**Background**
Moulding shops lose press time whenever an operator has to reach in for each part. We need a two-arm take-out robot for horizontal injection moulding presses. One arm takes the moulding and the other takes the sprue. We are a specialist maker and sell through dealers, who fit the robot to presses of many makes. They build a riser for each fixed platen, service the robot on site and hold its spares.

**Goals**
- Carry 3 kg, tool included, on the main arm and 0.5 kg on the sprue arm.
- Reach down at least 700 mm with the main arm and 650 mm with the sprue arm.
- Give each arm at least 400 mm of travel along the press's axis.
- Set parts down at least 1.2 m to one side of the press's centre line.
- Turn the moulding from upright to flat.
- Be in and out of the open mould within 1.5 s, for 700 mm down and 100 mm forward. Finish the whole cycle within 5 s.

**Constraints**
- Volume: 300 a year. A middle-priced product.
- Space, with everything in motion: 2.4 m along the traverse and 1.8 m along the press. With the arms raised, 1.2 m above the mounting face.
- Mass on the riser: at most 220 kg.
- Supply: 230 V single phase, 3 kW; air at 0.5 to 0.8 MPa.
- Press interface to Euromap 67. "Mould area free" must not depend on software.
- Stop category 1 to IEC 60204-1. If power or air fails, neither arm may fall and the moulding must stay on its tool.
- Our shop saws, turns, mills, cuts and bends sheet, welds and assembles. Suppliers cast, forge, extrude, mould plastics, grind, coat and make circuit boards.

---

**What the cycle asks of each axis**

"Kick" means travel along the press's axis. I plan 30 m/s² at the main tool vertically, 15 m/s² on the kicks and 8 m/s² on the traverse.

- In the mould: 700 mm at up to 3.8 m/s takes 0.31 s, and 100 mm of kick takes 0.16 s. Both ways, with 0.3 s to grip, that is 1.24 s.
- Whole cycle: 1.2 m of traverse at up to 3 m/s takes 0.78 s each way. With 0.7 s to set down, the cycle is about 3.5 s.

**Getting over the press and out to the side**

1. **A fixed beam with everything moving along it.** The traverse stroke is 1,500 mm. The foot sits near one end, so the sprue arm, the shorter of the two, still reaches 1,402 mm from the press's centre line.

2. **A steel traverse beam.** It does not accelerate, so its weight costs no speed. I use 150 x 100 x 10 hollow section. With 73 kg of carriage and arms (estimated) 1,134 mm beyond the foot, it sags 716 N x 1,134³ / (3 x 210,000 x 6.65 million) = 0.25 mm. The same section in aluminium would sag three times as much. Two size 20 rails lie on welded pads, milled after stress relief.

3. **Belts, not screws.** At 3 m/s a screw of 20 mm lead would turn at 9,000 rpm over a 1.5 m stroke. Open AT5 steel-cord belts lie along the beams, and the drives travel on them.

**Two arms on one kick beam**

4. **Shared rails.** A second kick beam would free the arms from each other, but it would add a beam and two rails to the mass that the traverse moves. Both carriages therefore run on one pair of size 15 rails and drive on one 32 mm belt. The price is that each arm has its full 460 mm only when the other is out of its way.

5. **An extruded kick beam.** It is 6063-T6, 130 high and 55 wide behind its rail pads. With the main arm's 22 kg at 727 mm from the root it sags about 0.08 mm.

**Reaching down fast**

6. **Telescopic arms.** Height does not decide this: a one-piece arm with a 700 mm stroke would just fit under 1.2 m. But more than 900 mm of arm would then move at tool speed, and a belt at 3.8 m/s would turn our 5:1 drive's motor at 7,600 rpm. In the telescope only a 610 mm second stage moves that fast. A belt loop on the first stage doubles its 400 mm to 800 mm, and the motor turns at 3,800 rpm. The price is a second guide and a second belt per arm.

7. **Motors.** All five have 5:1 planetary reducers. Forces are at the belt, at 95% efficiency; moving masses are estimates.

| Axis | Needed | Rated / peak |
|---|---|---|
| Traverse | 73 kg x 8 = 584 N | 396 / 1,188 N |
| Main kick | 22 kg x 15 = 330 N | 253 / 759 N |
| Sprue kick | 17 kg x 15 = 255 N | 253 / 759 N |
| Main lift | 29 kg x 15 + 162 = 597 N | 380 / 1,140 N |
| Sprue lift | 12 kg x 15 + 78 = 258 N | 253 / 759 N |

The lift figures are taken at the first stage, where the second stage and its load count twice in weight and four times in inertia. The traverse reducer must carry 1,188 N x 28.6 mm = 34 N m.

8. **A bridge over each pulley.** Some 1,200 N of belt pull acts 47.5 mm from the reducer's face. On the bare 16 mm shaft that is 57 N m, or 142 MPa. A bridge on the two idler posts carries a 6001 bearing in the pulley's outer end, so the shaft is not overhung.

**Turning the part and holding the sprue**

9. **An air wrist.** Only two positions are needed, so a 40 mm cylinder and a link replace a sixth servo. At 0.5 MPa it pulls 572 N on a 22 mm lever at both ends of the swing: about 12.5 N m. That holds 3 kg at rest at up to 420 mm from the pivot. As the lift accelerates, it is 12.5 / (3 x 39.8) = 0.105 m; loads further out must be lifted more slowly.

10. **A bought sprue gripper** hangs from a short stem. A lock nut sets its heading.

**When something goes wrong**

11. **Stops.** Hydraulic absorbers begin 1 mm beyond each stroke. The traverse brings 73 x 3² / 2 = 329 J to a 400 J absorber, and a motor still pushing adds 1,188 N x 25 mm = 30 J. That leaves a tenth, on an estimated mass and without the rotor: not shown until both are settled, before release. The others take 80 J each, and two speeds are set by them:
   - Both lifts are held to 3.8 m/s at the tool. At 4.5 m/s the main lift would bring 73 J to the top, and a motor still pushing at its peak would add 1,140 N x 12 mm = 14 J, which is too much. At 3.8 m/s it is 29 x 1.9² / 2 + 14 = 66 J.
   - Both kicks are held to 1.5 m/s, which 100 mm of kick never reaches. Two carriages that met at 2 m/s each would bring 77 J to the absorber between them, which leaves next to nothing for motors that still push. At 1.5 m/s it is 77 x (1.5 / 2)² + 759 N x 12 mm = 52 J.

12. **Loss of power or air.** Spring brakes on the lift motors hold 419 N against the main arm's 162 N, and 272 N against the sprue arm's 78 N. The wrist's valve shuts both ports, and check valves keep the vacuum. For a tool with air grippers, a pilot-operated check valve with a manual release comes in the box. It goes into the grippers' closing line, on the tool, and opens only when the opening line has pressure. The closing line starts at the coupling that has air without current, so a power cut cannot open the grippers either.

13. **Mould area free.** A flag on each second stage meets a switch only near the top of the stroke. Both switches are wired through a terminal block to the press interface, with no software between. An arm lowered outside the press takes the signal away too, and so halts the press. There the traverse's zone switch must bypass them, hard-wired; that isn't in the model yet.

**Cables and air**

14. Five energy chains follow the axes. The control box sits behind the fixed beam, so the drivers do not ride along. Valves and ejectors ride under the hood, which shortens the air lines to the tools.

**Making 300 a year**

- Kick beam, saddle and the four arm stages: own extrusions, with only seats, slots and holes machined. Their lengths repeat in every robot, which repays the dies.
- Carriage plates, kick plates, mounts, bridges and most wrist parts: milled 6061-T6. Their accurate faces would need milling on a casting too.
- Covers, trays and chain brackets: laser-cut and bent sheet, 1.5 or 2 mm, with no press tools.
- Posts, pins, idlers and rollers: turned; bearing journals are ground.
- Belt seats, dogs and the near flag: sawn bar, with teeth and steps milled and holes made in jigs.
- The two beams' end caps: milled ABS, with no mould to pay for.
- Bought: guides, servos, reducers, pulleys, belts, absorbers, cylinders, valves, chains and electrical units.

**Assembly and service**

1. Weld and mill the beam; fit foot, rails, blocks and stops.
2. Fit the control box and tray.
3. Fit the carriage plate, traverse drive and belt.
4. Fit the saddle, kick beam and its rails.
5. Fit both kick carriages and drives, then thread the shared belt.
6. Build each arm on the bench, run it into its blocks and clamp its belts.
7. Fit gripper and wrist.
8. Lay chains, cables and tubes; test the stop circuit; close the covers.

The hood's gates are open below, so it lifts off with everything plugged in. Jack screws re-tension the open belts from their ends. Transport bolts lock the traverse and both kicks.

**Check against the brief**

- Payload 3 kg and 0.5 kg: force is sufficient on the five servo axes, and at the wrist for a load at rest within 420 mm of its pivot or, in a full-speed lift, 105 mm; stiffness and heating to be tested.
- Reach down: met, 800 and 760 mm against 700 and 650.
- Kick: met, 460 mm each against 400, but not both at once.
- Set-down distance: met, 1,402 mm at the worse arm against 1,200.
- Upright to flat: met, 90 degrees.
- 1.5 s in the mould and 5 s cycle: 1.24 and 3.5 s worked out, for a load that the wrist can lift at full speed; to be tested.
- Space in motion: met, about 2,105 x 1,555 mm against 2,400 x 1,800, and 1,047 mm above the mounting face against 1,200.
- Mass: 190 kg estimated against 220; to be weighed.
- Supply: the motors' ratings add up to 2,550 W; input power to be tested. Air: the wrist is worked out at the lowest 0.5 MPa; vacuum and sprue grip at that pressure are to be tested.
- Euromap 67: provided, except for the zone switch's bypass; to be tested.
- Stop category 1: provided. At full torque the traverse stops in 73 x 3 / 1,188 = 0.18 s, and power is cut after 0.3 s; to be tested.
- Power or air failure: provided for the arms, for a vacuum tool and, with the check valve from the box fitted, for a tool with air grippers; to be tested.
- Price: not costed; it needs quotes for the bought parts and a count of our hours.

Weak spots, of which I accept only the first two, as they break no limit of the brief:

- The raised tool plate hangs 117 mm below the foot, so the riser must be about 350 mm high to clear the tie bars.
- At full kick the main chain's loop stands 94 mm beyond the beam's end cap.
- The main lift's 66 J at the top, taken over 12 mm, make 5,500 N on average. They act 78 mm from the edge about which the stage foot tips, and its outer two M4 screws lie 28.5 mm from it. Each takes 5,500 x 78 / (2 x 28.5) = 7,500 N, but yields at 5,600 N in class 8.8. This stop is missed: the foot needs a stronger joint or an absorber nearer the stage, and the doubling belt is to be checked for that blow.
- The brakes act through the belts, so they cannot hold an arm whose belt has broken: this is missed. A spring-set latch must hold each raised second stage to its kick plate; an arm stopped lower must be propped before anyone reaches under it. Still to be worked out are the latch's seat beside the arm's head, its valve and air line, and a switch that keeps the lift from starting against it.
- The sprue jaw has no holding valve and may drop its sprue when the air is dumped. Only the moulding has to stay on its tool, and the sprue falls in the press or inside the fence; the mould must be looked over before the next shot. I still have to ask whether that will do; if not, the jaw's closing line needs a check valve too.

**Before an arm may hang over a mould**

The model that follows lacks the latches. They hold up its release, and so do the stage foot's joint, the check of the doubling belt, the proof of the traverse's absorbers and the zone switch's bypass.

design.py (build123d, millimetres) builds the pieces and their assembly, and ends with product, the parts list, where each made piece names the folder of its shop programs. Its other words: bodies: what moves as one, the first standing still; joins: how the copies of a body hold; joints: a tree, each at 0 in the pose drawn; loops: pins that close a linkage; couples: gears, screws, belts and cables; cables: drawn only; order: each copy with the way it comes from, and how far; show: about six seconds of the product at work; stands: false if it is held, hung or bolted down; mounted: what a wall, door or bench holds; slings: cloth or cord fast to two bodies; yearly: how many are made in a year; spec: the ratings, loads, sizes and flows of such a product; drives: what moves each axis; tools: tool points with their payload. Part 1 of 5:

FILE: design.py
"""Two-arm take-out robot for injection moulding presses: five servo axes, an air wrist and a sprue gripper.

x runs along the traverse, y from the kick beam's tip to its root, z up. The datum is where the kick beam's rail face,
the traverse beam's front and its underside meet. Pieces of a link are drawn from that link's datum.
"""
import functools
import math
from collections import defaultdict, namedtuple

from build123d import *


X, Y, Z = Vector(1, 0, 0), Vector(0, 1, 0), Vector(0, 0, 1)

TRAVERSE_RANGE = (-150, 1350)
KICK_RANGE = (-15, 445)
WRIST_SWING, JAW_SWING = 90, 22

# Screws: pitch, clearance hole, counterbore, head, head height, hexagon key (ISO 4762)
Thread = namedtuple("Thread", "pitch clear sink head high key")
M = {3: Thread(0.5, 3.4, 6.5, 5.5, 3, 2.5), 4: Thread(0.7, 4.5, 8, 7, 4, 3), 5: Thread(0.8, 5.5, 9.5, 8.5, 5, 4),
     6: Thread(1, 6.6, 11, 10, 6, 5), 8: Thread(1.25, 9, 14.5, 13, 8, 6), 10: Thread(1.5, 11, 17.5, 16, 10, 8)}
LEAD_IN = 0.5
COUNTERSINK = 2.24  # times the screw's size, ISO 10642
THIN, THICK = 1.5, 2  # the two sheet gauges
CLINCH_D = 5.4  # hole for an M4 self-clinching nut

# Ball guides: profile rail size 20 (ISO 12090) and miniature rail size 15
Guide = namedtuple("Guide", "rail_w rail_h pitch screw sink_d sink_h block_w block_l height gap across along thread")
G20 = Guide(20, 17.5, 60, 5, 9.5, 8.5, 44, 77, 30, 4.5, 32, 36, 7.5)
G15 = Guide(15, 10, 40, 3, 6, 4.5, 32, 42, 16, 4, 25, 20, 4.5)
RAIL_END, SEAT_W, SHOULDER_H = 20, 16, 1.5  # a miniature rail lies on a milled seat, against a shoulder

# Ball bearings: bore, outside, width, inner ring's outside, and the diameters of the shoulders for the inner and the outer ring
Bearing = namedtuple("Bearing", "bore d w ring collar shoulder")
B6900, B6001, B6202 = Bearing(10, 22, 6, 13.8, 13.5, 19.5), Bearing(12, 28, 8, 17.1, 16, 25), Bearing(15, 35, 11, 21.4, 20, 31)
TIGHT = 0.01  # seats are N7, journals m5
FLANGE_D, FLANGE_T = 25, 1.5  # of the wrist's bearings, F6900
CLIP_GROOVE, CLIP_W = 8, 1  # E-clip DIN 6799

# Servo drives, inside. Motor flanges: 60 (pilot 50, circle 70, shaft 14) and 80 (pilot 70, circle 90, shaft 19)
Motor = namedtuple("Motor", "square pilot circle screw shaft shaft_l length")
MOTOR_400, MOTOR_750 = Motor(60, 50, 70, 5, 14, 30, 86), Motor(80, 70, 90, 6, 19, 35, 142)
MOTOR_400_BRAKED, MOTOR_600_BRAKED = MOTOR_400._replace(length=126), MOTOR_400._replace(length=162)
MOTOR_FLANGE, REDUCTION = 8, 5
REDUCER_SQUARE, REDUCER_PILOT, REDUCER_CIRCLE, OUTPUT_D, OUTPUT_L = 60, 50, 70, 16, 48
MOUNT_T, BELT_OFFSET, BELT_T, BELT_PITCH = 15, 31.5, 2, 5
BELT_SQUEEZE = 0.15  # the taut belt's back gives this much on an idler
# Every belt is AT5 (ISO 17396): its tooth's width at the tip, its groove's at the floor, their height, and the angle of each flank
TOOTH_W, GROOVE_W, GROOVE_H, GROOVE_FLANK = 2.5, 2.6, 1.2, 25
# Idler and roller posts screw in on a stud and stand on a wide foot with spanner flats
Post = namedtuple("Post", "stud relief_d relief_w foot flats")
IDLER_POST, ROLLER_POST = Post(10, 7.7, 2.5, 28, 24), Post(8, 6.2, 2, 22, 19)
# A bridge sits on the tips of both idler posts and carries the pulley's outer bearing, so the belt's pull does not bend the reducer's shaft
BRIDGE_T, BRIDGE_GAP, BRIDGE_SPIGOT, BRIDGE_R, BRIDGE_THREAD, SHIM_T = 8, 2.1, 3, 12, 13, 1
# A belt's end lies between a toothed seat and a clamp, whose six screws pass beside it; the jack screw draws the seat's heel in line with the belt
# One clamp serves every belt, so those on the first stages are 30 longer than they need be
SEAT_T, CLAMP_T, CLAMP_L, CLAMP_RIM, CLAMP_PITCH, HEEL_L, CLAMP_X0, TAKE_UP = 7, 6, 70, 7, 25, 14, 15, 6
CLAMP_TOP, JACK_Z, JACK_THREAD, THIN_NUT = SEAT_T + BELT_T + CLAMP_T, SEAT_T + BELT_T / 2, 10, 2.5
ANCHOR_T, ANCHOR_W, ANCHOR_HOLES = 12, 32, 10
# A belt drive: the belt passes under two idlers and over the pulley. Its reach is from the pulley to the face that the belt lies along
Drive = namedtuple("Drive", "teeth pulley_d belt_w idler_d spread reach reducer_l adapter_l motor shift", defaults=[0])
KICK_DRIVE = Drive(30, 47, 32, 50, 29, 78, 62, 24, MOTOR_400)
LIFT_DRIVE = Drive(30, 47, 25, 50, 28.5, 87, 62, 24, MOTOR_400, 22)  # its idlers are shifted down to fit the cover
TRAVERSE_DRIVE = Drive(36, 56, 32, 60, 41, 91, 98, 38, MOTOR_750)
# Hydraulic shock absorbers begin just beyond each stroke: thread, length, stroke, plunger, lock nut's flats and height
Absorber = namedtuple("Absorber", "d length stroke plunger flats nut")
ABSORBER, LARGE_ABSORBER, ABSORBER_PITCH, STOP_GAP = Absorber(14, 70, 12, 8, 17, 5), Absorber(25, 110, 25, 16, 32, 8), 1.5, 1
OVERRUN = STOP_GAP + ABSORBER.stroke
HOLDER_T, HOLDER_W, HOLDER_L, HOLDER_BACK, HOLDER_SCREWS = 20, 35, 36, 27, ((17, -9), (17, 9))
STOP_PIN_D, STOP_PIN_H, STOP_PIN_STUD = 16, 19, 14
SENSOR_D, SENSOR_L, LONG_SENSOR_L, SENSOR_NUT, SENSOR_GAP = 8, 30, 60, 4, 1  # set to half its range

# Traverse beam: hollow section 150 x 100 x 10 (EN 10210), the nearest stock size
BEAM_X0, BEAM_X1, BEAM_W, BEAM_H, BEAM_WALL, BEAM_R = -317, 1683, 150, 100, 10, 15
RAIL_Z, RAIL_X0, RAIL_L, RAIL_YS = 105, -315, 1860, (25, 125)
PAD_W, PAD_STOCK, PAD_SHOULDER = 25, 10, 3.5  # flat bars welded on under the rails, and milled afterwards
TRAVERSE_ANCHOR_X, TRAVERSE_BELT_X1 = -300, 1679
CAP_T, CAP_SPIGOT, CAP_RIM, CAP_SCREW_ZS = 19, 16, 2, (32, 68)
CAM_X0, CAM_L, CAM_Y, CAM_W, CAM_T, CAM_SCREWS = 660, 750, 98.5, 15, 5, 4  # it marks the zone outside the press
# Base, stop brackets, control box and chain tray lie behind the beam
BASE_X, BASE_L, BASE_Y1, BASE_Z0, BASE_T, BASE_STOCK, WALL_Z1 = 30, 320, 300, -2, 18, 2, 96  # BASE_X is the press's centre line
BASE_X0, BASE_X1, BASE_Z1, LAND_Y = BASE_X - BASE_L / 2, BASE_X + BASE_L / 2, BASE_Z0 + BASE_T, BEAM_W - 1  # a milled land takes the base's wall
BASE_SCREWS = [(BASE_X + side * x, LAND_Y, z) for side in (-1, 1) for x in (50, 110, 143) for z in (38, 74)]
BASE_DOWELS = [(BASE_X + side * 127, LAND_Y, 56) for side in (-1, 1)]
RISER_HOLES = [(BASE_X + x, y) for x in (-120, -40, 40, 120) for y in (195, 280)]  # eight M16 into the press's riser
GUSSET_XS, GUSSET_T, GUSSET_L, GUSSET_H = (BASE_X - 80, BASE_X + 80), 12, 125, 74
DOG_X0, DOG_X1, DOG_W, DOG_Z0, TRAVERSE_STOP_Y, TRAVERSE_STOP_Z = -16, 44, 30, 100, 168, 115
STOP_BRACKET_L, STOP_BRACKET_T, STOP_BRACKET_ZS, STOP_NECK, STOP_PROUD, STOP_SCREWS = 100, 36, (38, 88, 133), 40, 3, [(x, z) for x in (-35, 35) for z in (50, 74)]
BOX_X0, BOX_X1, BOX_Y0, BOX_Y1, BOX_Z0, BOX_Z1 = 232, 732, 188, 522, 9, 124  # the carriage's dog passes between beam and box
BOX_END_T, BOX_FLANGE, BOX_FLANGE_ZS = 4, 34, (15, 90)
BOX_SCREWS = [(x, BEAM_W, z) for x in (BOX_X0 - 18, BOX_X1 + 18) for z in (32, 72)]
LID_SCREW_YS, LID_SCREW_Z, LID_SKIRT = (222, 492), 114, 20
PANEL_Z, PANEL_HOLE = 62, 22.5
PANEL_XS = {"Mains socket": 275, "Main switch": 325, "Stop button": 375, "Press socket": 425, "Pendant socket": 475}
FAN_Y, FAN_SQUARE, FAN_HOLES = 280, 80, 71.5
ENTRY_Y, ENTRY_Z, ENTRY_W, ENTRY_H, ENTRY_HOLES = 248, 28, 90, 24, 108
EARTH_STUDS, LID_STUD = [(248, y, BOX_Z0) for y in (455, 400)], (255, 445, BOX_Z1 + THIN)
LUG_T, LUG_REACH, LUG_H = 1, 9, 7
AIR_XS, AIR_Z, AIR_L, AIR_HOLES, AIR_PORT = {"Filter regulator": 618, "Dump valve": 690}, 92, 72, 56, (27, -14)
TRAY_X0, TRAY_X1, TRAY_Y1, TRAY_Z = 770, 1620, 307, 11
TRAY_SCREWS = [(x, BEAM_W, 27) for x in (810, 1070, 1330, 1590)]
# Bought units on two ears: width, length, height
Unit = namedtuple("Unit", "w l h")
UNITS = {"Line filter": Unit(50, 80, 45), "Breaker": Unit(36, 80, 75), "Contactor": Unit(45, 80, 85), "Safety relay": Unit(23, 100, 90),
         "Power supply": Unit(40, 125, 90), "Press interface": Unit(50, 125, 60), "Controller": Unit(50, 150, 90), "Small servo driver": Unit(40, 150, 105),
         "Large servo driver": Unit(55, 150, 105), "Braking resistor": Unit(30, 160, 18), "Valve manifold": Unit(96, 60, 50), "Ejector": Unit(18, 70, 55),
         "Vacuum switch": Unit(20, 22, 14), "Terminal block": Unit(18, 40, 22)}
EAR, DRIVER_X, DRIVER_YS = 12, 545, (219, 263, 307, 358, 416)
BOX_UNITS = [("Line filter", 285, 410, 0), ("Breaker", 332, 410, 0), ("Contactor", 376, 424, 0), ("Contactor", 424, 424, 0), ("Safety relay", DRIVER_X, 462, 90), ("Power supply", 300, 275, 0),
             ("Press interface", 352, 275, 0), ("Controller", 410, 283, 0), *[("Small servo driver", DRIVER_X, y, 90) for y in DRIVER_YS[:3]],
             *[("Large servo driver", DRIVER_X, y, 90) for y in DRIVER_YS[3:]], ("Braking resistor", 610, 496, 90)]

# Traverse carriage
DECK_Z0, DECK_T = RAIL_Z + G20.height, 15
DECK_Z1 = DECK_Z0 + DECK_T
DECK_Y0, EAR_X1, EAR_Y0, EAR_Y1, BOLT_EAR_X1 = 0, 245, 28, 140, 145
BLOCK_XS = (-100, 48)
DRIVE_X, DRIVE_Z, WINDOW_HALF, WINDOW_Y0 = 163, BEAM_H + TRAVERSE_DRIVE.reach, 73, 47
MOUNT_Y = BEAM_W / 2 + TRAVERSE_DRIVE.belt_w / 2 + BELT_OFFSET
MOUNT_SCREWS, MOUNT_DOWELS = ([(DRIVE_X + dx, EAR_Y1, DECK_Z0 + DECK_T / 2) for dx in row] for row in ((-14, 0, 14), (-27, 27)))
DOG_SCREWS = [((DOG_X0 + DOG_X1) / 2 + side * 15, TRAVERSE_STOP_Y, DECK_Z1) for side in (-1, 1)]
PULLEY_BOX_Z, PULLEY_BOX_SCREWS = 226, (-15, 15)
# Home senses the belt's clamp. Zone and limit sense the cam: both see it outside the press, and limit runs off its end with the stroke
TRAVERSE_SENSORS = {"traverse home": (-128, BEAM_W / 2, BEAM_H + CLAMP_TOP + SENSOR_GAP),
                    **{name: (x, 97, BEAM_H + CAM_T + SENSOR_GAP) for name, x in (("traverse zone", 40), ("traverse limit", CAM_X0 + CAM_L - TRAVERSE_RANGE[1]))}}
LOCK_BOLT = (132, 9.5)
HOOD_X0, HOOD_X1, HOOD_Y0, HOOD_Y1, HOOD_EAVES, HOOD_TOP, HOOD_LEAN = -160, 120, 44, 372, 298, 360, 23
HOOD_ROOF = [(HOOD_Y0, HOOD_TOP), (152, HOOD_TOP), (233, 341), (360, 341), (HOOD_Y1, HOOD_EAVES)]
NOSE_X0, NOSE_Z0, NOSE_Z1 = 45, 240, 288
HOOD_SIDE_SCREWS, HOOD_REAR_SCREWS = (110, 320), (-100, 60)
# Valves, ejectors and the IO board lie under the hood
DECK_UNITS = [("Valve manifold", -90, 315, 0), ("Ejector", -20, 310, 0), ("Ejector", 4, 310, 0), ("Vacuum switch", 57, 25, 0), ("Vacuum switch", 79, 25, 0),
              ("Terminal block", -90, 162, 90)]
IO_BOARD, IO_BOARD_AT, IO_HOLES, BOARD_T, SPACER_H = (100, 76), (-90, 212), (90, 66), 1.6, 6
IO_SOCKETS = {**{name: (11.5 * k - 34.5, -30) for k, name in enumerate(("traverse home", "main home", "arms near", "runner home", "runner tool", "traverse zone", "traverse limit"))},
              "bus": (-28, 30), "valves": (-6, 30), "main tool": (22, 30), "vacuum 1": (42, 10), "vacuum 2": (42, -10)}
GATE_X0, GATE_X, MOTOR_GATE = -140, -112, (317, 359, 244)
POST_X0, POST_X1, POST_FOOT_X = 60, 117, 32

# Kick beam. Its rails lie on raised pads, which are milled to x = 0
KICK_Y0, KICK_Y1, KICK_W, KICK_FACE, KICK_Z0, KICK_Z1 = -850, 150, 60, -5, 160, 290
KICK_FRONT, KICK_BACK, KICK_TOP_BACK, KICK_CELLS = 5, 10, 15, ((165, 203.5), (206.5, 239), (242, 285))  # walls and cells
KICK_RAIL_Y0, KICK_RAIL_L, KICK_RAIL_ZS, KICK_PAD_Y0 = -795, 720, (182, 282), -797
KICK_BELT_Y0, KICK_ANCHOR_Y, KICK_STOP_Z, KICK_STOP_V = -849, 23, 255, 103
KICK_CAP_T, KICK_CAP_Z0, KICK_CAP_FOOT = 22, 138, 121
KICK_CAP_SCREWS = (((KICK_FACE, -839, 177), X), ((-KICK_W, -839, 223), -X))
GUARD_L, GUARD_SCREWS = 75, [(-32, y, KICK_Z0) for y in (-820, -790)]
# The saddle at the root, the milled land that it takes, and the tray behind the beam
SADDLE_X0, SADDLE_X1, SADDLE_WALL, SADDLE_Z1, SADDLE_STOCK, ROOT_X = -110, 25, 15, 241, 1, 0.5 - KICK_W
SADDLE_BOLTS = [(x, y) for x in (-94, 12) for y in (30, 75, 120)]
SADDLE_DOWELS = [(-94, 52), (-94, 98)]
ROOT_BOLTS, ROOT_DOWELS = [(ROOT_X, y, z) for y in (35, 75, 115) for z in (184, 226)], [(ROOT_X, y, 226) for y in (13, 137)]
KICK_TRAY_Z, KICK_TRAY_X, KICK_TRAY_YS = 167, -240, (-700, -2)
KICK_TRAY_SCREWS = [(-KICK_W, y, 187) for y in (-810, -560, -310, -60)]

# Arms. In an arm's frame v counts outward, away from the other arm; the frames lie ARMS_APART, which leaves the absorber between them its stroke.
ARMS_Y, ARMS_APART = -212, 12
Arm = namedtuple("Arm", "name side outer top travel face width head wide narrow wing wing_z")
MAIN = Arm("main", -1, 71, 1000, 400, 114, 44, 740, 194, 194, 176, (590, 640, 745))
RUNNER = Arm("runner", 1, 55, 1032, 380, 108, 30, 722, 174, 164, 111, (583, 622, 722))
HOME = {arm: Pos(0, ARMS_Y + arm.side * ARMS_APART / 2, 0) for arm in (MAIN, RUNNER)}
LIFT_DRIVES, LIFT_MOTORS = {arm: LIFT_DRIVE._replace(shift=arm.side * LIFT_DRIVE.shift) for arm in HOME}, {MAIN: MOTOR_600_BRAKED, RUNNER: MOTOR_400_BRAKED}
INNER, GUIDE_V = 23, 39
PLATE_X0 = G15.height
PLATE_X1 = PLATE_X0 + MOUNT_T
CHANNEL_W, CHANNEL_H = G15.block_w + 0.05, 3  # it holds the lift's blocks on both sides
PLATE_V0, PLATE_Z1, LIFT_Z, LIFT_BLOCK_ZS, KICK_BLOCK_V = 2, 356, 323, (232, 330), 24
MEETING_PIN = (13, 215)  # on the runner's plate, for the absorber between the carriages
UP_STOP_OUT, UP_SENSOR_OUT, UP_SENSOR_Z, LEAD_HOLES = 30, 47, 157, ((65, 157), (51, 308))  # outward from the first stage's side
FLAG_X, FLAG_Z1 = 81.5, UP_SENSOR_Z + 6  # the arm-up switch senses a flag on the second stage's head
# The shelf carries the kick drive behind the beam, the home switch, a transport bolt, and the switch or the flag that tells when the arms are near
SHELF_V, SHELF_W, SHELF_X0, SHELF_Z0, SHELF_SCREWS, SHELF_SINK = 55, 86, -176, 299, (-20, 0, 20), 8.5
SHELF_Z1 = SHELF_Z0 + MOUNT_T
KICK_SENSOR_X, KICK_BOLT, NEAR_X, NEAR_SENSOR_Y, NEAR_SCREW_YS = -22, (-40, -24), -8, 30, (-34, -14)
NEAR_FLAG_YS, NEAR_FLAG_W, NEAR_FLAG_T, NEAR_FLAG_STEP = (-156, -6), 15, 5, 2
KICK_BELT_Z = SHELF_Z1 - BELT_OFFSET - KICK_DRIVE.belt_w / 2
# STAGE_X0, STAGE_X1 and SLIDE_X0 are milled seats
STAGE_X0 = PLATE_X1 - CHANNEL_H + G15.height
STAGE_D, STAGE_Z0, STAGE_WALL, STAGE_SIDE, STAGE_CAP_T, STAGE_FOOT_T, FOOT_SINK = 32, 156, 5, 7, 8, 12, 4.5
STAGE_X1, STAGE_X = STAGE_X0 + STAGE_D, STAGE_X0 + STAGE_D / 2
STAGE_BACK, STAGE_FRONT, STAGE_SEAT_Z1 = STAGE_X0 + 1, STAGE_X1 + SHOULDER_H, 290
ARM_RAIL_L, STAGE_RAIL_Z0, SLIDE_RAIL_Z0, STAGE_BLOCK_ZS = 560, 200, 135, (180, 258)
SLIDE_X0, SLIDE_Z0, SKIRT_X = STAGE_X1 + G15.height, 130, 80
# At the bottom of the stroke each stage has an absorber of its own: the first in a dog on its back, the second in the first's foot
LIFT_DOG_X0, LIFT_DOG_W, LIFT_DOG_ZS, DOWN_STOP_X, CATCH_X, CATCH_V, CATCH_Z = 10, 36, (771, 807), 22, 92, 12, 203.5
# The doubling belt, between the arms
ROLLER_D, ROLLER_W, ROLLER_ZS, LOOP_V, LOOP_W = 32, 13, (180, 935), 11.5, 10
GRIP_W, GRIP_L, GRIP_T, GRIP_HOLES, GRIP_Z, SPACER_SCREWS = 21, 75, 4, (14, 30), 317, (8, 28)
LUG_X1, LUG_SCREW_X, LUG_SCREWS = 106, 100, (-24, 24)
# The upper roller's post passes a wide hole into a tension block, which a screw draws up from the cap
TAKE_UP_W, TAKE_UP_D, TAKE_UP_ZS, TAKE_UP_HOLE = 18, 17, (-11, 26), 13
TAKE_UP_V, GROMMET_T = INNER + STAGE_SIDE + TAKE_UP_D / 2, 0.7
COVER_X, COVER_Z0, COVER_Z1, COVER_BEVEL, COVER_STEP, COVER_NOTCH = 87, 147, 358, 12, (236, 246), 11
COVER_SCREW_ZS = (180, 226, 284)
WING_X, WING_SCREW_ZS, WING_WINDOW, INLET_ZS, OUTLET_ZS = 112, (655, 708), (552, 584), (594, 640), (176, 214)
HEAD_T, HEAD_X0, HEAD_OUT = 12, 66, 13
HEAD_Z0 = SLIDE_Z0 - HEAD_T
TOOL_BOARD, TOOL_BOARD_AT, TOOL_BOARD_HOLES = (30, 58), (45, 252), ((-11, 25), (11, -25))
TOOL_SOCKETS = {"arm": (-3, -22), "plug 1": (5, -5), "plug 2": (5, 7), "wrist": (5, 19)}
TOOL_PLUGS = [(124, 58, -76), (124, 41, -72)]
COUPLING_X, COUPLING_VS = 127, [26 + 13 * k for k in range(5)]

# Wrist and gripper
WRIST_X, WRIST_W, PIVOT_V, PIVOT_Z, BOSS_R, COLUMN_V, FORK_W = 92, 32, 66, -78, 18, (68, 84), 16
CRANK, LINK_L, LINK_T, LINK_BORE, BUSH_L = 22, 43, 6, 10, 8.3  # the crank pin lies CRANK beside and below the pivot
CRANK_V, CRANK_Z = PIVOT_V - CRANK, PIVOT_Z - CRANK
KNUCKLE_W, KNUCKLE_FACE, TOOL_T, TOOL_W, TOOL_H = 15.6, 20, 8, 44, 82
TOOL_SCREW_ZS, TOOL_HOLES, STOP_X, STOP_Z = (-20, 8), (30, 60), 81, 36
CYLINDER_W, CYLINDER_BORE, CYLINDER_STROKE, ROD_D, PISTON_T = 48, 40, 45, 12, 12
CYLINDER_Z0, CYLINDER_Z1, CYLINDER_SCREW_Z, THROTTLE_ZS, ROD_Z0, ROD_THREAD, ROD_END_Z1 = 20, 110, 96, (30, 76), -25, 16, -31
COLUMN_SCREWS = [(WRIST_X + side * 8, sum(COLUMN_V) / 2) for side in (-1, 1)]
STEM_X, STEM_V, STEM_D, STEM_L, STEM_THREADS, JAW_DROP, THIN_NUT_M8 = 82, 36, 16, 74, {8: 14, 6: 13}, 48, 4

# Energy chains: width, height, link pitch, bend radius, moving leg, fixed leg, sag of the moving leg
Chain = namedtuple("Chain", "w h pitch radius moving fixed sag", defaults=[0])
CHAIN_WALL, CHAIN_CHEEK, CHAIN_HOLE, END_LINK = 1.5, 5, 20, 32
TRAVERSE_CHAIN, TRAVERSE_CHAIN_AT = Chain(104, 33, 56, 100, 856, 150, 22), (924, 196)
KICK_CHAINS = {MAIN: Chain(54, 30, 46, 100, 265, 58), RUNNER: Chain(54, 30, 46, 100, 58, 280)}
KICK_CHAIN_X, KICK_CHAIN_OUT = -206, 75
LIFT_CHAINS = {arm: Chain(w, 20, 39, 44, 120, arm.travel + 40) for arm, w in ((MAIN, 85), (RUNNER, 36))}
LIFT_CHAIN_V, LIFT_CHAIN_Z0, WING_PAIR, WING_EDGE = {MAIN: 133, RUNNER: 92.5}, 360, 12, 11


# ---------------------------------------------------------------- features

def frame(at, z_dir=Z, x_dir=None):
    return Plane(origin=Vector(at), z_dir=z_dir, x_dir=x_dir).location


def block(x0, x1, y0, y1, z0, z1, mode=Mode.ADD):
    with Locations(((x0 + x1) / 2, (y0 + y1) / 2, (z0 + z1) / 2)):
        Box(abs(x1 - x0), abs(y1 - y0), abs(z1 - z0), mode=mode)


def cut_between(a, b):
    block(a.X, b.X, a.Y, b.Y, a.Z, b.Z, Mode.SUBTRACT)


def rounds(points, way, d, length, mode=Mode.ADD):
    """Cylinders that start at the points and run along way."""
    with Locations(*[frame(p, way) for p in points]):
        Cylinder(d / 2, length, align=(Align.CENTER, Align.CENTER, Align.MIN), mode=mode)


def holes(points, way, d, depth):
    rounds(points, way, d, depth, Mode.SUBTRACT)


def tapped(points, way, size, depth):
    """Blind threads, drilled three pitches deeper."""
    holes(points, way, size, depth)
    holes(points, way, size - M[size].pitch, depth + 3 * M[size].pitch)


def sunk(points, way, size, depth, through):
    holes(points, way, M[size].clear, through)
    holes(points, way, M[size].sink, depth)


def seats(points, way, d, depth):
    """Reamed or bored holes with a lead-in."""
    holes(points, way, d, depth)
    with Locations(*[frame(p, way) for p in points]):
        Cone(d / 2 + LEAD_IN, d / 2, LEAD_IN, align=(Align.CENTER, Align.CENTER, Align.MIN), mode=Mode.SUBTRACT)


def countersunk(points, way, size, through):
    top, clear = COUNTERSINK * size / 2, M[size].clear / 2
    holes(points, way, 2 * clear, through)
    with Locations(*[frame(p, way) for p in points]):
        Cone(top, clear, top - clear, align=(Align.CENTER, Align.CENTER, Align.MIN), mode=Mode.SUBTRACT)


def tooth_row(x0, length, half_w, z, width=GROOVE_W, mode=Mode.SUBTRACT):
    """Grooves for a belt's teeth, across a face at z; or those teeth."""
    floor, mouth = width / 2, width / 2 + GROOVE_H * math.tan(math.radians(GROOVE_FLANK))
    with BuildSketch() as sketch:
        with Locations((x0 + length / 2, z)):
            with GridLocations(BELT_PITCH, 0, length // BELT_PITCH, 1):
                Polygon((-floor, -GROOVE_H), (floor, -GROOVE_H), (mouth, 0), (-mouth, 0), align=None)
    prism(sketch.sketch, "y", -half_w, half_w, mode)


def outline(points, radius=0):
    """A polygon; a corner takes its own third number, or radius, as its fillet."""
    points = [p for k, p in enumerate(points) if p[:2] != points[k - 1][:2]]
    if sum(a[0] * b[1] - a[1] * b[0] for a, b in zip(points, points[1:] + points[:1])) < 0:
        points.reverse()
    with BuildSketch() as sketch:
        Polygon(*[p[:2] for p in points], align=None)
        for p in points:
            if r := p[2] if len(p) > 2 else radius:
                fillet(sketch.vertices().sort_by_distance((p[0], p[1], 0))[0], r)
    return sketch.sketch


def rectangle(a0, a1, b0, b1, radius=0):
    return outline([(a0, b0), (a1, b0), (a1, b1), (a0, b1)], radius)


def prism(sketch, axis, start, end, mode=Mode.ADD):
    """The sketch run along an axis; its coordinates are the other two, in the order x, y, z."""
    plane, way = {"x": (Plane.YZ, X), "y": (Plane.XZ, Y), "z": (Plane.XY, Z)}[axis]
    extrude(Pos(way * start) * (plane * sketch), amount=end - start, dir=way, mode=mode)


def turned(profile, mode=Mode.ADD):
    """A profile of (diameter, z) revolved about z."""
    revolve(Plane.XZ * outline([(d / 2, z) for d, z in profile]), Axis.Z, mode=mode)


def taut(wheels):
    """The outline of a band drawn anticlockwise round wheels (x, y, r); it leaves those of negative r outside."""
    runs = []
    for (x0, y0, r0), (x1, y1, r1) in zip(wheels, wheels[1:] + wheels[:1]):
        angle = math.atan2(y1 - y0, x1 - x0) - math.asin((r1 - r0) / math.hypot(x1 - x0, y1 - y0))
        left = Vector(-math.sin(angle), math.cos(angle))
        runs.append((Vector(x0, y0) - left * r0, Vector(x1, y1) - left * r1))
    with BuildSketch() as sketch:
        with BuildLine():
            for (a, b), (c, _) in zip(runs, runs[1:] + runs[:1]):
                Line(a, b)
                if (c - b).length > 1e-6:
                    TangentArc(b, c, tangent=b - a)
        make_face()
    return sketch.sketch


def folded(t, outward, *panels):
    """Bent sheet, inner radius t. Panels are the corners of its outer faces; outward is the side that the first one looks to.
    Each further panel is bent from the first earlier one that it meets; its other seams stay open."""
    panels = [[Vector(p) for p in panel] for panel in panels]
    sides = lambda panel: list(zip(panel, panel[1:] + panel[:1]))
    normal = lambda panel: sum((a.cross(b) for a, b in sides(panel)), Vector()).normalized()

    def shared(one, other):
        for i, (a, b) in enumerate(sides(one)):
            way = (b - a).normalized()
            for j, (c, d) in enumerate(sides(other)):
                low, high = sorted(((c - a).dot(way), (d - a).dot(way)))
                if (c - a).cross(way).length + (d - a).cross(way).length < 1e-6 and min(high, (b - a).length) - max(low, 0) > 1:
                    return i, j, (d - c).dot(way) > 0

    if normal(panels[0]).dot(outward) < 0:
        panels[0].reverse()
    trims, bends, solids = defaultdict(float), [], []
    for k, panel in enumerate(panels[1:], 1):
        parent, *seams = [n for n in range(k) if shared(panels[n], panel)]
        if shared(panels[parent], panel)[2]:
            panel.reverse()
        i, j, _ = shared(panels[parent], panel)
        n0, n1 = normal(panels[parent]), normal(panel)
        convex = n0.cross(n1).dot(sides(panels[parent])[i][1] - panels[parent][i]) > 0
        trims[parent, i] = trims[k, j] = (2 * t if convex else t) * math.tan(math.radians(n0.get_angle(n1)) / 2)
        bends.append((parent, i, k, j, convex))
        for n in seams:
            trims[k, shared(panels[n], panel)[1]] = t + 0.25
    flats = []
    for k, panel in enumerate(panels):
        ins = [normal(panel).cross((b - a).normalized()) for a, b in sides(panel)]
        flat = []
        for i, corner in enumerate(panel):
            u, v, a, b = ins[i - 1], ins[i], trims[k, (i - 1) % len(panel)], trims[k, i]
            c = u.dot(v)
            flat.append(corner + (u * (a - c * b) + v * (b - c * a)) / (1 - c * c))
        flats.append(flat)
        solids.append(Solid.extrude(Face(Wire.make_polygon(flat)), normal(panel) * -t))
    for parent, i, k, j, convex in bends:
        (a, b), (c, d), n0, n1 = sides(flats[parent])[i], sides(flats[k])[j], normal(panels[parent]), normal(panels[k])
        way = (b - a).normalized()
        start, end = max(0, (d - a).dot(way)), min((b - a).length, (c - a).dot(way))
        p0, p1 = a + way * start, d + way * (start - (d - a).dot(way))
        radius = 2 * t if convex else -t
        centre, middle = p0 - n0 * radius, (n0 + n1).normalized()
        rim = [Edge.make_three_point_arc(p0, centre + middle * radius, p1), Edge.make_line(p1, p1 - n1 * t),
               Edge.make_three_point_arc(p1 - n1 * t, centre + middle * (radius - t), p0 - n0 * t), Edge.make_line(p0 - n0 * t, p0)]
        solids.append(Solid.extrude(Face(Wire(rim)), way * (end - start)))
    add(solids)


def grid(a, b, pitch_a, pitch_b):
    return [(a + i * pitch_a / 2, b + j * pitch_b / 2) for i in (-1, 1) for j in (-1, 1)]


def bolt_circle(circle, z=0):
    return [(x, y, z) for x, y in grid(0, 0, circle * math.sqrt(0.5), circle * math.sqrt(0.5))]


def moved(place, points):
    return [(place * Pos(Vector(p))).position for p in points]


def way_of(place, way):
    return (place * Pos(way)).position - place.position


def shifted(points, by):
    return [Vector(p) + by for p in points]


def rail_holes(guide, length):
    gaps = (length - 2 * RAIL_END) // guide.pitch
    return [length / 2 + guide.pitch * (k - gaps / 2) for k in range(gaps + 1)]


def block_holes(guide):
    return [(x, y, guide.height) for x, y in grid(0, 0, guide.along, guide.across)]


def idler_points(drive, z=0):
    return [(drive.reach - SEAT_T - BELT_T - drive.idler_d / 2, drive.shift + side * drive.spread, z) for side in (-1, 1)]


def bridge_z(drive):
    return BELT_OFFSET + drive.belt_w + BRIDGE_GAP


def drive_holes(drive, place):
    """What a belt drive needs in its mount: the reducer's pilot and screws, and the threads of two idler posts."""
    way = way_of(place, Z)
    seats([place.position], way, REDUCER_PILOT, MOUNT_T)
    holes(moved(place, bolt_circle(REDUCER_CIRCLE)), way, M[5].clear, MOUNT_T)
    holes(moved(place, idler_points(drive)), way, IDLER_POST.stud, MOUNT_T)


def anchor_holes(place, z=0):
    return moved(place, [(-ANCHOR_T / 2, side * ANCHOR_HOLES, z) for side in (-1, 1)])


def clamp_holes(drive, z=0):
    return [(CLAMP_X0 + CLAMP_L / 2 + k * CLAMP_PITCH, side * (drive.belt_w / 2 + 3), z) for k in (-1, 0, 1) for side in (-1, 1)]


def grip_holes(z=0):
    return [(k * GRIP_HOLES[1], side * GRIP_HOLES[0] / 2, z) for k in (-1, 0, 1) for side in (-1, 1)]


def holder_holes(place, x=-HOLDER_T / 2):
    return moved(place, [(x, y, z) for y, z in HOLDER_SCREWS])


def unit_place(x, y, z, turn):
    return Pos(x, y, z) * Rot(0, 0, turn)


def unit_holes(name, x, y, z, turn):
    return moved(unit_place(x, y, z, turn), [(0, side * (UNITS[name].l + EAR) / 2, 0) for side in (-1, 1)])


def chain_length(chain):
    return chain.fixed + math.pi * chain.radius + chain.moving


def chain_point(chain, s, out=0):
    """x and z at s along a chain from its fixed end, and out from its middle line toward the outside of the bend."""
    turn, beyond = min(max(s - chain.fixed, 0) / chain.radius, math.pi), s - chain.fixed - math.pi * chain.radius
    rise = chain.sag * (1 - max(1 - max(beyond, 0) / (0.7 * chain.moving), 0) ** 2)
    return (chain.radius + out) * math.sin(turn) - max(chain.fixed - s, beyond, 0), rise - (chain.radius + out) * math.cos(turn)


def chain_holes(chain, moving, outer):
    """The two screw holes of an end link, on its outer or inner face."""
    r = chain.radius + (chain.h if outer else -chain.h) / 2
    return [(CHAIN_HOLE - (chain.moving if moving else chain.fixed), side * chain.w / 4, r + chain.sag if moving else -r) for side in (-1, 1)]


def wing_holes(chain):
    """The screws of a lift chain's moving end: a pair at each edge of the wide chain, one pair across the narrow one."""
    pair = chain_holes(chain, True, True)
    return [(x, y, pair[0][2]) for x, y in grid(END_LINK / 2 - chain.moving, 0, WING_PAIR, chain.w - 2 * WING_EDGE)] if chain is LIFT_CHAINS[MAIN] else pair


# ---------------------------------------------------------------- places that several pieces share

TRAVERSE_DRIVE_AT = frame((DRIVE_X, MOUNT_Y, DRIVE_Z), -Y, -Z)
# The traverse's and the kicks' belt each have a seat that is drawn toward an anchor, and one that is screwed to the beam
TRAVERSE_ANCHOR, KICK_ANCHOR = frame((TRAVERSE_ANCHOR_X, BEAM_W / 2, BEAM_H), Z, X), frame((-KICK_W, KICK_ANCHOR_Y, KICK_BELT_Z), -X, -Y)
TRAVERSE_ENDS = [TRAVERSE_ANCHOR * Pos(TAKE_UP, 0, 0), frame((TRAVERSE_BELT_X1 + CLAMP_X0, BEAM_W / 2, BEAM_H), Z, -X)]
KICK_ENDS = [KICK_ANCHOR * Pos(TAKE_UP, 0, 0), frame((-KICK_W, KICK_BELT_Y0 - CLAMP_X0, KICK_BELT_Z), -X, Y)]
TRAVERSE_STOPS = [frame((face + end - way.X * (STOP_GAP + LARGE_ABSORBER.stroke), TRAVERSE_STOP_Y, TRAVERSE_STOP_Z), way, Y)
                  for face, end, way in zip((DOG_X0, DOG_X1), TRAVERSE_RANGE, (X, -X))]
STOP_BRACKETS = [Pos((stop * Pos(0, 0, -STOP_PROUD - STOP_NECK / 2)).position.X, BEAM_W, 0) for stop in TRAVERSE_STOPS]
KICK_PINS = [(KICK_FACE, HOME[arm].position.Y - end + arm.side * (KICK_STOP_V + OVERRUN + STOP_PIN_D / 2), KICK_STOP_Z) for arm, end in zip((RUNNER, MAIN), KICK_RANGE)]
RAIL_HOLES = [RAIL_X0 + x for x in rail_holes(G20, RAIL_L)]
CAM_HOLES = [(CAM_X0 + CAM_W + k * (CAM_L - 2 * CAM_W) / (CAM_SCREWS - 1), CAM_Y, BEAM_H + CAM_T) for k in range(CAM_SCREWS)]
SHELVES = {arm: HOME[arm] * Pos(0, arm.side * SHELF_V, 0) for arm in HOME}
TRAVERSE_BLOCKS = [Pos(x, y, RAIL_Z) for y in RAIL_YS for x in BLOCK_XS]
SHELF_DRIVE_AT = frame((-KICK_W - KICK_DRIVE.reach, 0, SHELF_Z1), -Z, X)
TRAVERSE_CHAIN_PLACE = Pos(TRAVERSE_CHAIN_AT[0], TRAVERSE_CHAIN_AT[1] + TRAVERSE_CHAIN.w / 2, TRAY_Z + TRAVERSE_CHAIN.radius + TRAVERSE_CHAIN.h / 2)
POST_Z = TRAY_Z + 2 * TRAVERSE_CHAIN.radius + TRAVERSE_CHAIN.sag
POST_SCREWS = [(POST_FOOT_X + 10, TRAVERSE_CHAIN_PLACE.position.Y + side * 35, DECK_Z1) for side in (-1, 1)]
KICK_BRACKET_Z = KICK_TRAY_Z + 2 * KICK_CHAINS[MAIN].radius
KICK_BRACKET_SCREWS = [(SHELF_X0, side * 20, SHELF_Z0 + MOUNT_T / 2) for side in (-1, 1)]
IO_SCREWS = [(x, y, DECK_Z1) for x, y in grid(*IO_BOARD_AT, *IO_HOLES)]
HOOD_SCREWS = (([(HOOD_X0 + THIN, y, DECK_Z0 + DECK_T / 2) for y in HOOD_SIDE_SCREWS], X), ([(x, HOOD_Y1 - THIN, DECK_Z0 + DECK_T / 2) for x in HOOD_REAR_SCREWS], -Y))
BOX_TOP_SCREWS = [(DRIVE_X + dx, MOUNT_Y - MOUNT_T / 2, PULLEY_BOX_Z - THIN) for dx in PULLEY_BOX_SCREWS]
FAN_SCREWS = [(BOX_X0, y, z) for y, z in grid(FAN_Y, PANEL_Z, FAN_HOLES, FAN_HOLES)]
ENTRY_SCREWS = [(BOX_X1, ENTRY_Y + side * ENTRY_HOLES / 2, ENTRY_Z) for side in (-1, 1)]
AIR_SCREWS = [(x + side * AIR_HOLES / 2, BOX_Y1, AIR_Z) for x in AIR_XS.values() for side in (-1, 1)]
LID_SCREWS = [([(x, y, LID_SCREW_Z) for y in LID_SCREW_YS], way) for x, way in ((BOX_X0, X), (BOX_X1, -X))]
FLOOR_NUTS = [p for name, x, y, turn in BOX_UNITS for p in unit_holes(name, x, y, BOX_Z0, turn)] + EARTH_STUDS


def on(arm, x, v, z):
    return Vector(x, arm.side * v, z)


def across(arm, points):
    """Sketch points (v, z) for this arm."""
    return [(arm.side * p[0], *p[1:]) for p in points]


def lift_drive_at(arm):
    return frame(on(arm, PLATE_X0, arm.outer + LIFT_DRIVE.reach, LIFT_Z), X, -arm.side * Y)


def kick_blocks(arm):
    outer = arm.outer + SEAT_T + BELT_T + LIFT_DRIVE.idler_d / 2
    return [frame(on(arm, 0, v, z), X, Y) for v in (KICK_BLOCK_V, outer) for z in KICK_RAIL_ZS]


def lift_blocks(arm):
    return [frame(on(arm, STAGE_X0, GUIDE_V, z), -X, Z) for z in LIFT_BLOCK_ZS]


def stage_blocks(arm):
    return [frame(on(arm, SLIDE_X0, GUIDE_V, z), -X, Z) for z in STAGE_BLOCK_ZS]


def spacer_screws(arm, x):
    return [on(arm, x, LOOP_V, GRIP_Z + dz) for dz in SPACER_SCREWS]


def up_sensor(arm, x):
    return on(arm, x, arm.outer + UP_SENSOR_OUT, UP_SENSOR_Z)


def plate_stops(arm):
    """The absorbers on a kick plate, as the places of each one's nose and holder: for the lift's top, the kick's end and, on the main arm, the other carriage."""
    def stop(nose, way, out, aside):
        return frame(nose, way, out), frame(nose - way * HOLDER_BACK, out.cross(aside), out)

    behind, outward = PLATE_X0 - HOLDER_T / 2, arm.side * Y
    stops = [stop(on(arm, PLATE_X1 + HOLDER_T / 2, arm.outer + UP_STOP_OUT, STAGE_Z0 + OVERRUN), -Z, X, outward), stop(on(arm, behind, KICK_STOP_V, KICK_STOP_Z), outward, -X, -Z)]
    meeting = on(arm, behind, OVERRUN + STOP_PIN_D / 2 - MEETING_PIN[0] - ARMS_APART, MEETING_PIN[1])
    return stops + [stop(meeting, -outward, -X, Z)] * (arm is MAIN)


def shelf_screws(arm):
    return [on(arm, PLATE_X1, SHELF_V + dv, SHELF_Z0 + MOUNT_T / 2) for dv in SHELF_SCREWS]


def roller_points(arm):
    return [on(arm, STAGE_X, INNER, z) for z in ROLLER_ZS]


def dog_screws(x):
    """In the lift dog, which is drawn about the line of its rail."""
    return [(x, y, z) for y, z in grid(0, sum(LIFT_DOG_ZS) / 2, G15.across, 24)]


def stage_foot_screws(arm, z):
    return [on(arm, x, v, z) for x, v in grid(STAGE_X + 1, GUIDE_V, 17, G15.across)]


def lug_z(arm):
    """The lug meets the absorber in the foot just beyond the stroke."""
    return CATCH_Z + OVERRUN + arm.travel + GRIP_L / 2


def flag_screws(arm):
    return [on(arm, x, arm.outer + HEAD_OUT, HEAD_Z0 + HEAD_T / 2) for x in (SLIDE_X0, arm.face - 4)]


def cap_screws(arm, z):
    return [on(arm, STAGE_X, GUIDE_V + side * G15.across / 2, z) for side in (-1, 1)]


def lug_screws(arm, v):
    return [on(arm, LUG_SCREW_X, v, lug_z(arm) + dz) for dz in LUG_SCREWS]


def wing_screws(arm):
    return [on(arm, LUG_SCREW_X, INNER + arm.width, z) for z in WING_SCREW_ZS]


def head_screws(arm):
    xs = (SLIDE_X0 + 6, arm.face - 5) if arm is MAIN else (LUG_SCREW_X,)
    return [on(arm, x, v, SLIDE_Z0) for x in xs for v in (INNER + STAGE_SIDE / 2, INNER + arm.width - STAGE_SIDE / 2)]


def foot_screws(arm):
    return [on(arm, PLATE_X1 - 5, LIFT_CHAIN_V[arm] + side * (LIFT_CHAINS[arm].w / 2 - 10), PLATE_Z1) for side in (-1, 1)]


def cover_screws(arm):
    """Points on the kick plate's edge, and the way into it."""
    x = PLATE_X0 + MOUNT_T / 2
    return (([on(arm, x, (arm.wide if z > COVER_STEP[1] else arm.narrow) - THIN, z) for z in COVER_SCREW_ZS], -arm.side * Y),
            ([on(arm, x, arm.outer + 82, COVER_Z0 + THIN)], Z))


def lift_chain_place(arm):
    chain = LIFT_CHAINS[arm]
    return frame(on(arm, WING_X - THICK - chain.radius - chain.h / 2, LIFT_CHAIN_V[arm], LIFT_CHAIN_Z0 + chain.fixed), X, Z)


def lift_chain_eye(arm):
    return moved(lift_chain_place(arm), [(CHAIN_HOLE - LIFT_CHAINS[arm].fixed, 0, -LIFT_CHAINS[arm].radius)])[0]


def kick_chain_place(arm):
    chain = KICK_CHAINS[arm]
    return HOME[arm] * frame(on(arm, KICK_CHAIN_X, arm.outer + KICK_CHAIN_OUT + chain.moving, KICK_TRAY_Z + chain.radius + chain.h / 2), Z, arm.side * Y)


TOOL_BOARD_SCREWS = [on(MAIN, MAIN.face, TOOL_BOARD_AT[0] - y, TOOL_BOARD_AT[1] + z) for y, z in TOOL_BOARD_HOLES]


# ---------------------------------------------------------------- made pieces: traverse beam and base

def make_traverse_beam():
    with BuildPart() as part:
        prism(rectangle(0, BEAM_W, 0, BEAM_H, BEAM_R), "x", BEAM_X0, BEAM_X1)
        prism(rectangle(BEAM_WALL, BEAM_W - BEAM_WALL, BEAM_WALL, BEAM_H - BEAM_WALL, BEAM_R - BEAM_WALL), "x", BEAM_X0, BEAM_X1, Mode.SUBTRACT)
        block(BASE_X0 - 2, BASE_X1 + 2, LAND_Y, BEAM_W, 0, BEAM_H, Mode.SUBTRACT)
        holes([(x, y, BEAM_H) for x in RAIL_HOLES for y in RAIL_YS], -Z, G20.screw, BEAM_WALL)
        holes(anchor_holes(TRAVERSE_ANCHOR) + moved(TRAVERSE_ENDS[1], clamp_holes(TRAVERSE_DRIVE)) + shifted(CAM_HOLES, -Z * CAM_T), -Z, 4, BEAM_WALL)
        holes(BASE_SCREWS + [p for place in STOP_BRACKETS for p in moved(place, [(x, 0, z) for x, z in STOP_SCREWS])], -Y, 10, BEAM_WALL)
        seats(BASE_DOWELS, -Y, 10, BEAM_WALL)
        holes(BOX_SCREWS, -Y, 8, BEAM_WALL)
        holes(TRAY_SCREWS, -Y, 6, BEAM_WALL)
        holes([(x, BEAM_W, z) for x in (BEAM_X0 + CAP_SPIGOT / 2, BEAM_X1 - CAP_SPIGOT / 2) for z in CAP_SCREW_ZS], -Y, M[4].clear, BEAM_WALL)
    return part.part


def make_rail_pad():
    """Origin under the rail's middle; its shoulder lies toward +y."""
    edge = G20.rail_w / 2
    with BuildPart() as part:
        block(-RAIL_L / 2, RAIL_L / 2, -edge, PAD_W - edge, BEAM_H, RAIL_Z + PAD_SHOULDER)
        block(-RAIL_L / 2, RAIL_L / 2, -edge, edge, RAIL_Z, RAIL_Z + PAD_SHOULDER, Mode.SUBTRACT)
        holes([(x - RAIL_L / 2, 0, BEAM_H) for x in rail_holes(G20, RAIL_L)], Z, G20.screw, RAIL_Z - BEAM_H)
    return part.part


def make_zone_cam():
    with BuildPart() as part:
        block(CAM_X0, CAM_X0 + CAM_L, CAM_Y - CAM_W / 2, CAM_Y + CAM_W / 2, BEAM_H, BEAM_H + CAM_T)
        countersunk(CAM_HOLES, -Z, 4, CAM_T)
    return part.part


def make_stop_bracket():
    """Origin on the beam's back, under the middle of the absorber's thread."""
    z0, z1, z2 = STOP_BRACKET_ZS
    half = [(STOP_BRACKET_L / 2, z0, 4), (STOP_BRACKET_L / 2, z1, 4), (STOP_NECK / 2, z1, 8.5), (STOP_NECK / 2, z2, 2)]
    with BuildPart() as part:
        prism(outline(half + [(-x, z, r) for x, z, r in reversed(half)]), "y", 0, STOP_BRACKET_T)
        sunk([(x, STOP_BRACKET_T, z) for x, z in STOP_SCREWS], -Y, 10, 11, STOP_BRACKET_T)
        holes([(-STOP_NECK / 2, TRAVERSE_STOP_Y - BEAM_W, TRAVERSE_STOP_Z)], X, LARGE_ABSORBER.d, STOP_NECK)
    return part.part


def make_beam_cap():
    """Origin in the middle of the beam's end, z outward."""
    w, h, wall = BEAM_W / 2, BEAM_H / 2, BEAM_WALL + 0.3
    with BuildPart() as part:
        prism(rectangle(-w, w, -h, h, BEAM_R), "z", 0, CAP_T)
        prism(rectangle(wall - w, w - wall, wall - h, h - wall, BEAM_R - BEAM_WALL), "z", -CAP_SPIGOT, 0)
        prism(rectangle(CAP_RIM - w, w - CAP_RIM, CAP_RIM - h, h - CAP_RIM, BEAM_R - CAP_RIM), "z", CAP_T - THIN, CAP_T, Mode.SUBTRACT)
        tapped([(w - wall, z - h, -CAP_SPIGOT / 2) for z in CAP_SCREW_ZS], -X, 4, 12)
    return part.part


def make_cap_plate():
    w, h = BEAM_W / 2 - CAP_RIM - 0.3, BEAM_H / 2 - CAP_RIM - 0.3
    with BuildPart() as part:
        prism(rectangle(-w, w, -h, h, BEAM_R - CAP_RIM), "z", 0, THIN)
    return part.part


def make_base_plate(stock=0):
    """Its underside is milled after welding."""
    with BuildPart() as part:
        prism(outline([(BASE_X0, BEAM_W + 2), (BASE_X1, BEAM_W + 2), (BASE_X1, BASE_Y1, 20), (BASE_X0, BASE_Y1, 20)]), "z", BASE_Z0 - stock, BASE_Z1)
        if not stock:
            holes([(x, y, BASE_Z0) for x, y in RISER_HOLES], Z, 18, BASE_T)
    return part.part


def make_base_wall(stock=0):
    """Its face toward the beam is milled after welding."""
    with BuildPart() as part:
        prism(outline([(BASE_X0, BASE_Z1), (BASE_X1, BASE_Z1), (BASE_X1, WALL_Z1, 10), (BASE_X0, WALL_Z1, 10)]), "y", LAND_Y - stock, LAND_Y + BASE_T)
        if not stock:
            holes(BASE_SCREWS, Y, M[10].clear, BASE_T)
            seats(BASE_DOWELS, Y, 10, BASE_T)
    return part.part


def make_base_gusset():
    with BuildPart() as part:
        prism(outline([(10, 0), (GUSSET_L, 0), (GUSSET_L, 14), (20, GUSSET_H), (0, GUSSET_H), (0, 10)]), "x", -GUSSET_T / 2, GUSSET_T / 2)
    return part.part


def make_control_box():
    x0, x1, y0, y1, z0, z1 = BOX_X0 + BOX_END_T, BOX_X1 - BOX_END_T, BOX_Y0, BOX_Y1, BOX_Z0, BOX_Z1
    with BuildPart() as part:
        folded(THICK, -Z, [(x0, y0, z0), (x1, y0, z0), (x1, y1, z0), (x0, y1, z0)], *[[(x0, y, z0), (x1, y, z0), (x1, y, z1), (x0, y, z1)] for y in (y0, y1)])
        holes(FLOOR_NUTS, Z, CLINCH_D, THICK)
        holes([(x, y1, PANEL_Z) for x in PANEL_XS.values()], -Y, PANEL_HOLE, THICK)
        holes(AIR_SCREWS, -Y, CLINCH_D, THICK)
        # Air comes in behind the drivers and leaves through the fan
        for x in range(520, 710, 14):
            prism(rectangle(x, x + 8, 22, 62, 3.5), "y", y1 - THICK, y1, Mode.SUBTRACT)
    return part.part


def box_end(x, out):
    """An end of the control box, which runs on to the beam as its bracket."""
    (z0, z1), y0 = BOX_FLANGE_ZS, BEAM_W
    inner, tip = x - out.X * BOX_END_T, x + out.X * BOX_FLANGE
    folded(BOX_END_T, -out, [(inner, y, z) for y, z in ((y0, z0), (y0 + 20, z0), (y0 + 26, BOX_Z0), (BOX_Y1, BOX_Z0), (BOX_Y1, BOX_Z1), (BOX_Y0, BOX_Z1), (BOX_Y0, z1), (y0, z1))],
           [(inner, y0, z0), (tip, y0, z0), (tip, y0, z1), (inner, y0, z1)])
    holes([p for p in BOX_SCREWS if abs(p[0] - x) < BOX_FLANGE], Y, M[8].clear, BOX_END_T)
    holes([(x, y, LID_SCREW_Z) for y in LID_SCREW_YS], -out, 4, BOX_END_T)

def make_fan_end():
    with BuildPart() as part:
        box_end(BOX_X0, -X)
        for y in range(-30, 31, 12):
            half = round(math.sqrt((FAN_SQUARE / 2 - 2) ** 2 - y * y))
            prism(rectangle(FAN_Y + y - 3.5, FAN_Y + y + 3.5, PANEL_Z - half, PANEL_Z + half, 3), "x", BOX_X0, BOX_X0 + BOX_END_T, Mode.SUBTRACT)
        holes(FAN_SCREWS, X, M[4].clear, BOX_END_T)
    return part.part


def make_entry_end():
    with BuildPart() as part:
        box_end(BOX_X1, X)
        prism(rectangle(ENTRY_Y - ENTRY_W / 2, ENTRY_Y + ENTRY_W / 2, ENTRY_Z - ENTRY_H / 2, ENTRY_Z + ENTRY_H / 2, 4), "x", BOX_X1 - BOX_END_T, BOX_X1, Mode.SUBTRACT)
        holes(ENTRY_SCREWS, -X, 4, BOX_END_T)
    return part.part


def make_control_lid():
    x0, x1, y0, y1, z1 = BOX_X0 - THIN - 0.2, BOX_X1 + THIN + 0.2, BOX_Y0, BOX_Y1 + THIN + 1.5, BOX_Z1 + 2 * THIN
    z0 = BOX_Z1 - LID_SKIRT
    with BuildPart() as part:
        folded(THIN, Z, [(x0, y0, z1), (x1, y0, z1), (x1, y1, z1), (x0, y1, z1)], [(x0, y1, z1), (x1, y1, z1), (x1, y1, z0), (x0, y1, z0)],
               *[[(x, y0, z1), (x, y1, z1), (x, y1, z0), (x, y0, z0)] for x in (x0, x1)])
        for points, way in LID_SCREWS:
            holes(points, -way, M[4].clear, 2 * THIN)
        holes([LID_STUD], Z, M[4].clear, THIN)
    return part.part


def make_traverse_tray():
    x0, x1, z = TRAY_X0, TRAY_X1, TRAY_Z - THICK
    with BuildPart() as part:
        folded(THICK, -Z, [(x0, BEAM_W, z), (x1, BEAM_W, z), (x1, TRAY_Y1, z), (x0, TRAY_Y1, z)],
               *[[(x0, y, z), (x1, y, z), (x1, y, z + h), (x0, y, z + h)] for y, h in ((BEAM_W, 28), (TRAY_Y1, 22))])
        holes(TRAY_SCREWS, Y, M[6].clear, THICK)
        holes(moved(TRAVERSE_CHAIN_PLACE, chain_holes(TRAVERSE_CHAIN, False, True)), -Z, CLINCH_D, THICK)
    return part.part


# ---------------------------------------------------------------- made pieces: belt ends and idlers

def make_belt_seat(drive=LIFT_DRIVE):
    """Origin at the back of its heel."""
    w, x1 = drive.belt_w / 2 + CLAMP_RIM, CLAMP_X0 + CLAMP_L
    with BuildPart() as part:
        prism(outline([(0, 0), (x1, 0), (x1, SEAT_T), (HEEL_L, SEAT_T), (HEEL_L, CLAMP_TOP), (0, CLAMP_TOP)]), "y", -w, w)
        tooth_row(CLAMP_X0, CLAMP_L, w, SEAT_T)
        holes(clamp_holes(drive), Z, 4, SEAT_T)
        tapped([(0, 0, JACK_Z)], X, 5, JACK_THREAD)
    return part.part


def make_belt_clamp(drive=LIFT_DRIVE):
    w = drive.belt_w / 2 + CLAMP_RIM
    with BuildPart() as part:
        block(CLAMP_X0, CLAMP_X0 + CLAMP_L, -w, w, CLAMP_TOP - CLAMP_T, CLAMP_TOP)
        holes(clamp_holes(drive, CLAMP_TOP), -Z, M[4].clear, CLAMP_T)
    return part.part


def make_wide_belt_seat():
    return make_belt_seat(TRAVERSE_DRIVE)


def make_wide_belt_clamp():
    return make_belt_clamp(TRAVERSE_DRIVE)


def make_fixed_belt_seat():
    """The clamp's screws pass through it into the beam."""
    w = TRAVERSE_DRIVE.belt_w / 2 + CLAMP_RIM
    with BuildPart() as part:
        block(CLAMP_X0, CLAMP_X0 + CLAMP_L, -w, w, 0, SEAT_T)
        tooth_row(CLAMP_X0, CLAMP_L, w, SEAT_T)
        holes(clamp_holes(TRAVERSE_DRIVE), Z, M[4].clear, SEAT_T)
    return part.part


def make_belt_anchor():
    with BuildPart() as part:
        block(-ANCHOR_T, 0, -ANCHOR_W / 2, ANCHOR_W / 2, 0, CLAMP_TOP)
        sunk(anchor_holes(Location(), CLAMP_TOP), -Z, 4, 4.5, CLAMP_TOP)
        holes([(0, 0, JACK_Z)], -X, M[5].clear, ANCHOR_T)
    return part.part


def stud_profile(post, z, length):
    """A post's threaded end under its foot at z, with the thread's relief."""
    d, pitch = post.stud, M[post.stud].pitch
    return [(0, z - length), (d - 1.4 * pitch, z - length), (d, z - length + 0.7 * pitch), (d, z - post.relief_w), (post.relief_d, z - post.relief_w), (post.relief_d, z)]


def foot_profile(post, bearing, z0, z):
    """A post's foot from z0, and the collar on which a bearing stands at z."""
    return [(post.foot, z0), (post.foot, z - 2), (post.foot - 1, z - 1.5), (bearing.collar, z - 1.5), (bearing.collar, z), (bearing.bore + TIGHT, z)]


def tip_profile(bearing, z):
    return [(bearing.bore + TIGHT, z - LEAD_IN), (bearing.bore - 2 * LEAD_IN, z), (0, z)]


def post_profile(drive):
    return [*stud_profile(IDLER_POST, MOUNT_T, MOUNT_T - 0.5), *foot_profile(IDLER_POST, B6202, MOUNT_T, BELT_OFFSET - 1), *tip_profile(B6202, bridge_z(drive) + BRIDGE_SPIGOT)]


def idler_profile(drive):
    d, w, c, seat = drive.idler_d + 2 * BELT_SQUEEZE, drive.belt_w + 2, LEAD_IN, B6202.d - TIGHT
    half = [(B6202.shoulder, B6202.w), (seat, B6202.w), (seat, c), (B6202.d + 2 * c, 0), (d - 2 * c, 0), (d, c)]
    return half + [(a, w - z) for a, z in reversed(half)]


ROLLER_SEAT = INNER - LOOP_V - B6900.w / 2
ROLLER_CLIP = ROLLER_SEAT + B6900.w
ROLLER_POST_PROFILE = [*stud_profile(ROLLER_POST, 0, STAGE_D - 1), (ROLLER_POST.foot, 0), (ROLLER_POST.foot, 4), (ROLLER_POST.foot - 1, 4.5), (B6900.collar, 4.5), (B6900.collar, ROLLER_SEAT),
                       (B6900.bore + TIGHT, ROLLER_SEAT), (B6900.bore + TIGHT, ROLLER_CLIP), (CLIP_GROOVE, ROLLER_CLIP), (CLIP_GROOVE, ROLLER_CLIP + CLIP_W + 0.05),
                       (B6900.bore + TIGHT, ROLLER_CLIP + CLIP_W + 0.05), *tip_profile(B6900, ROLLER_CLIP + 3.5)]
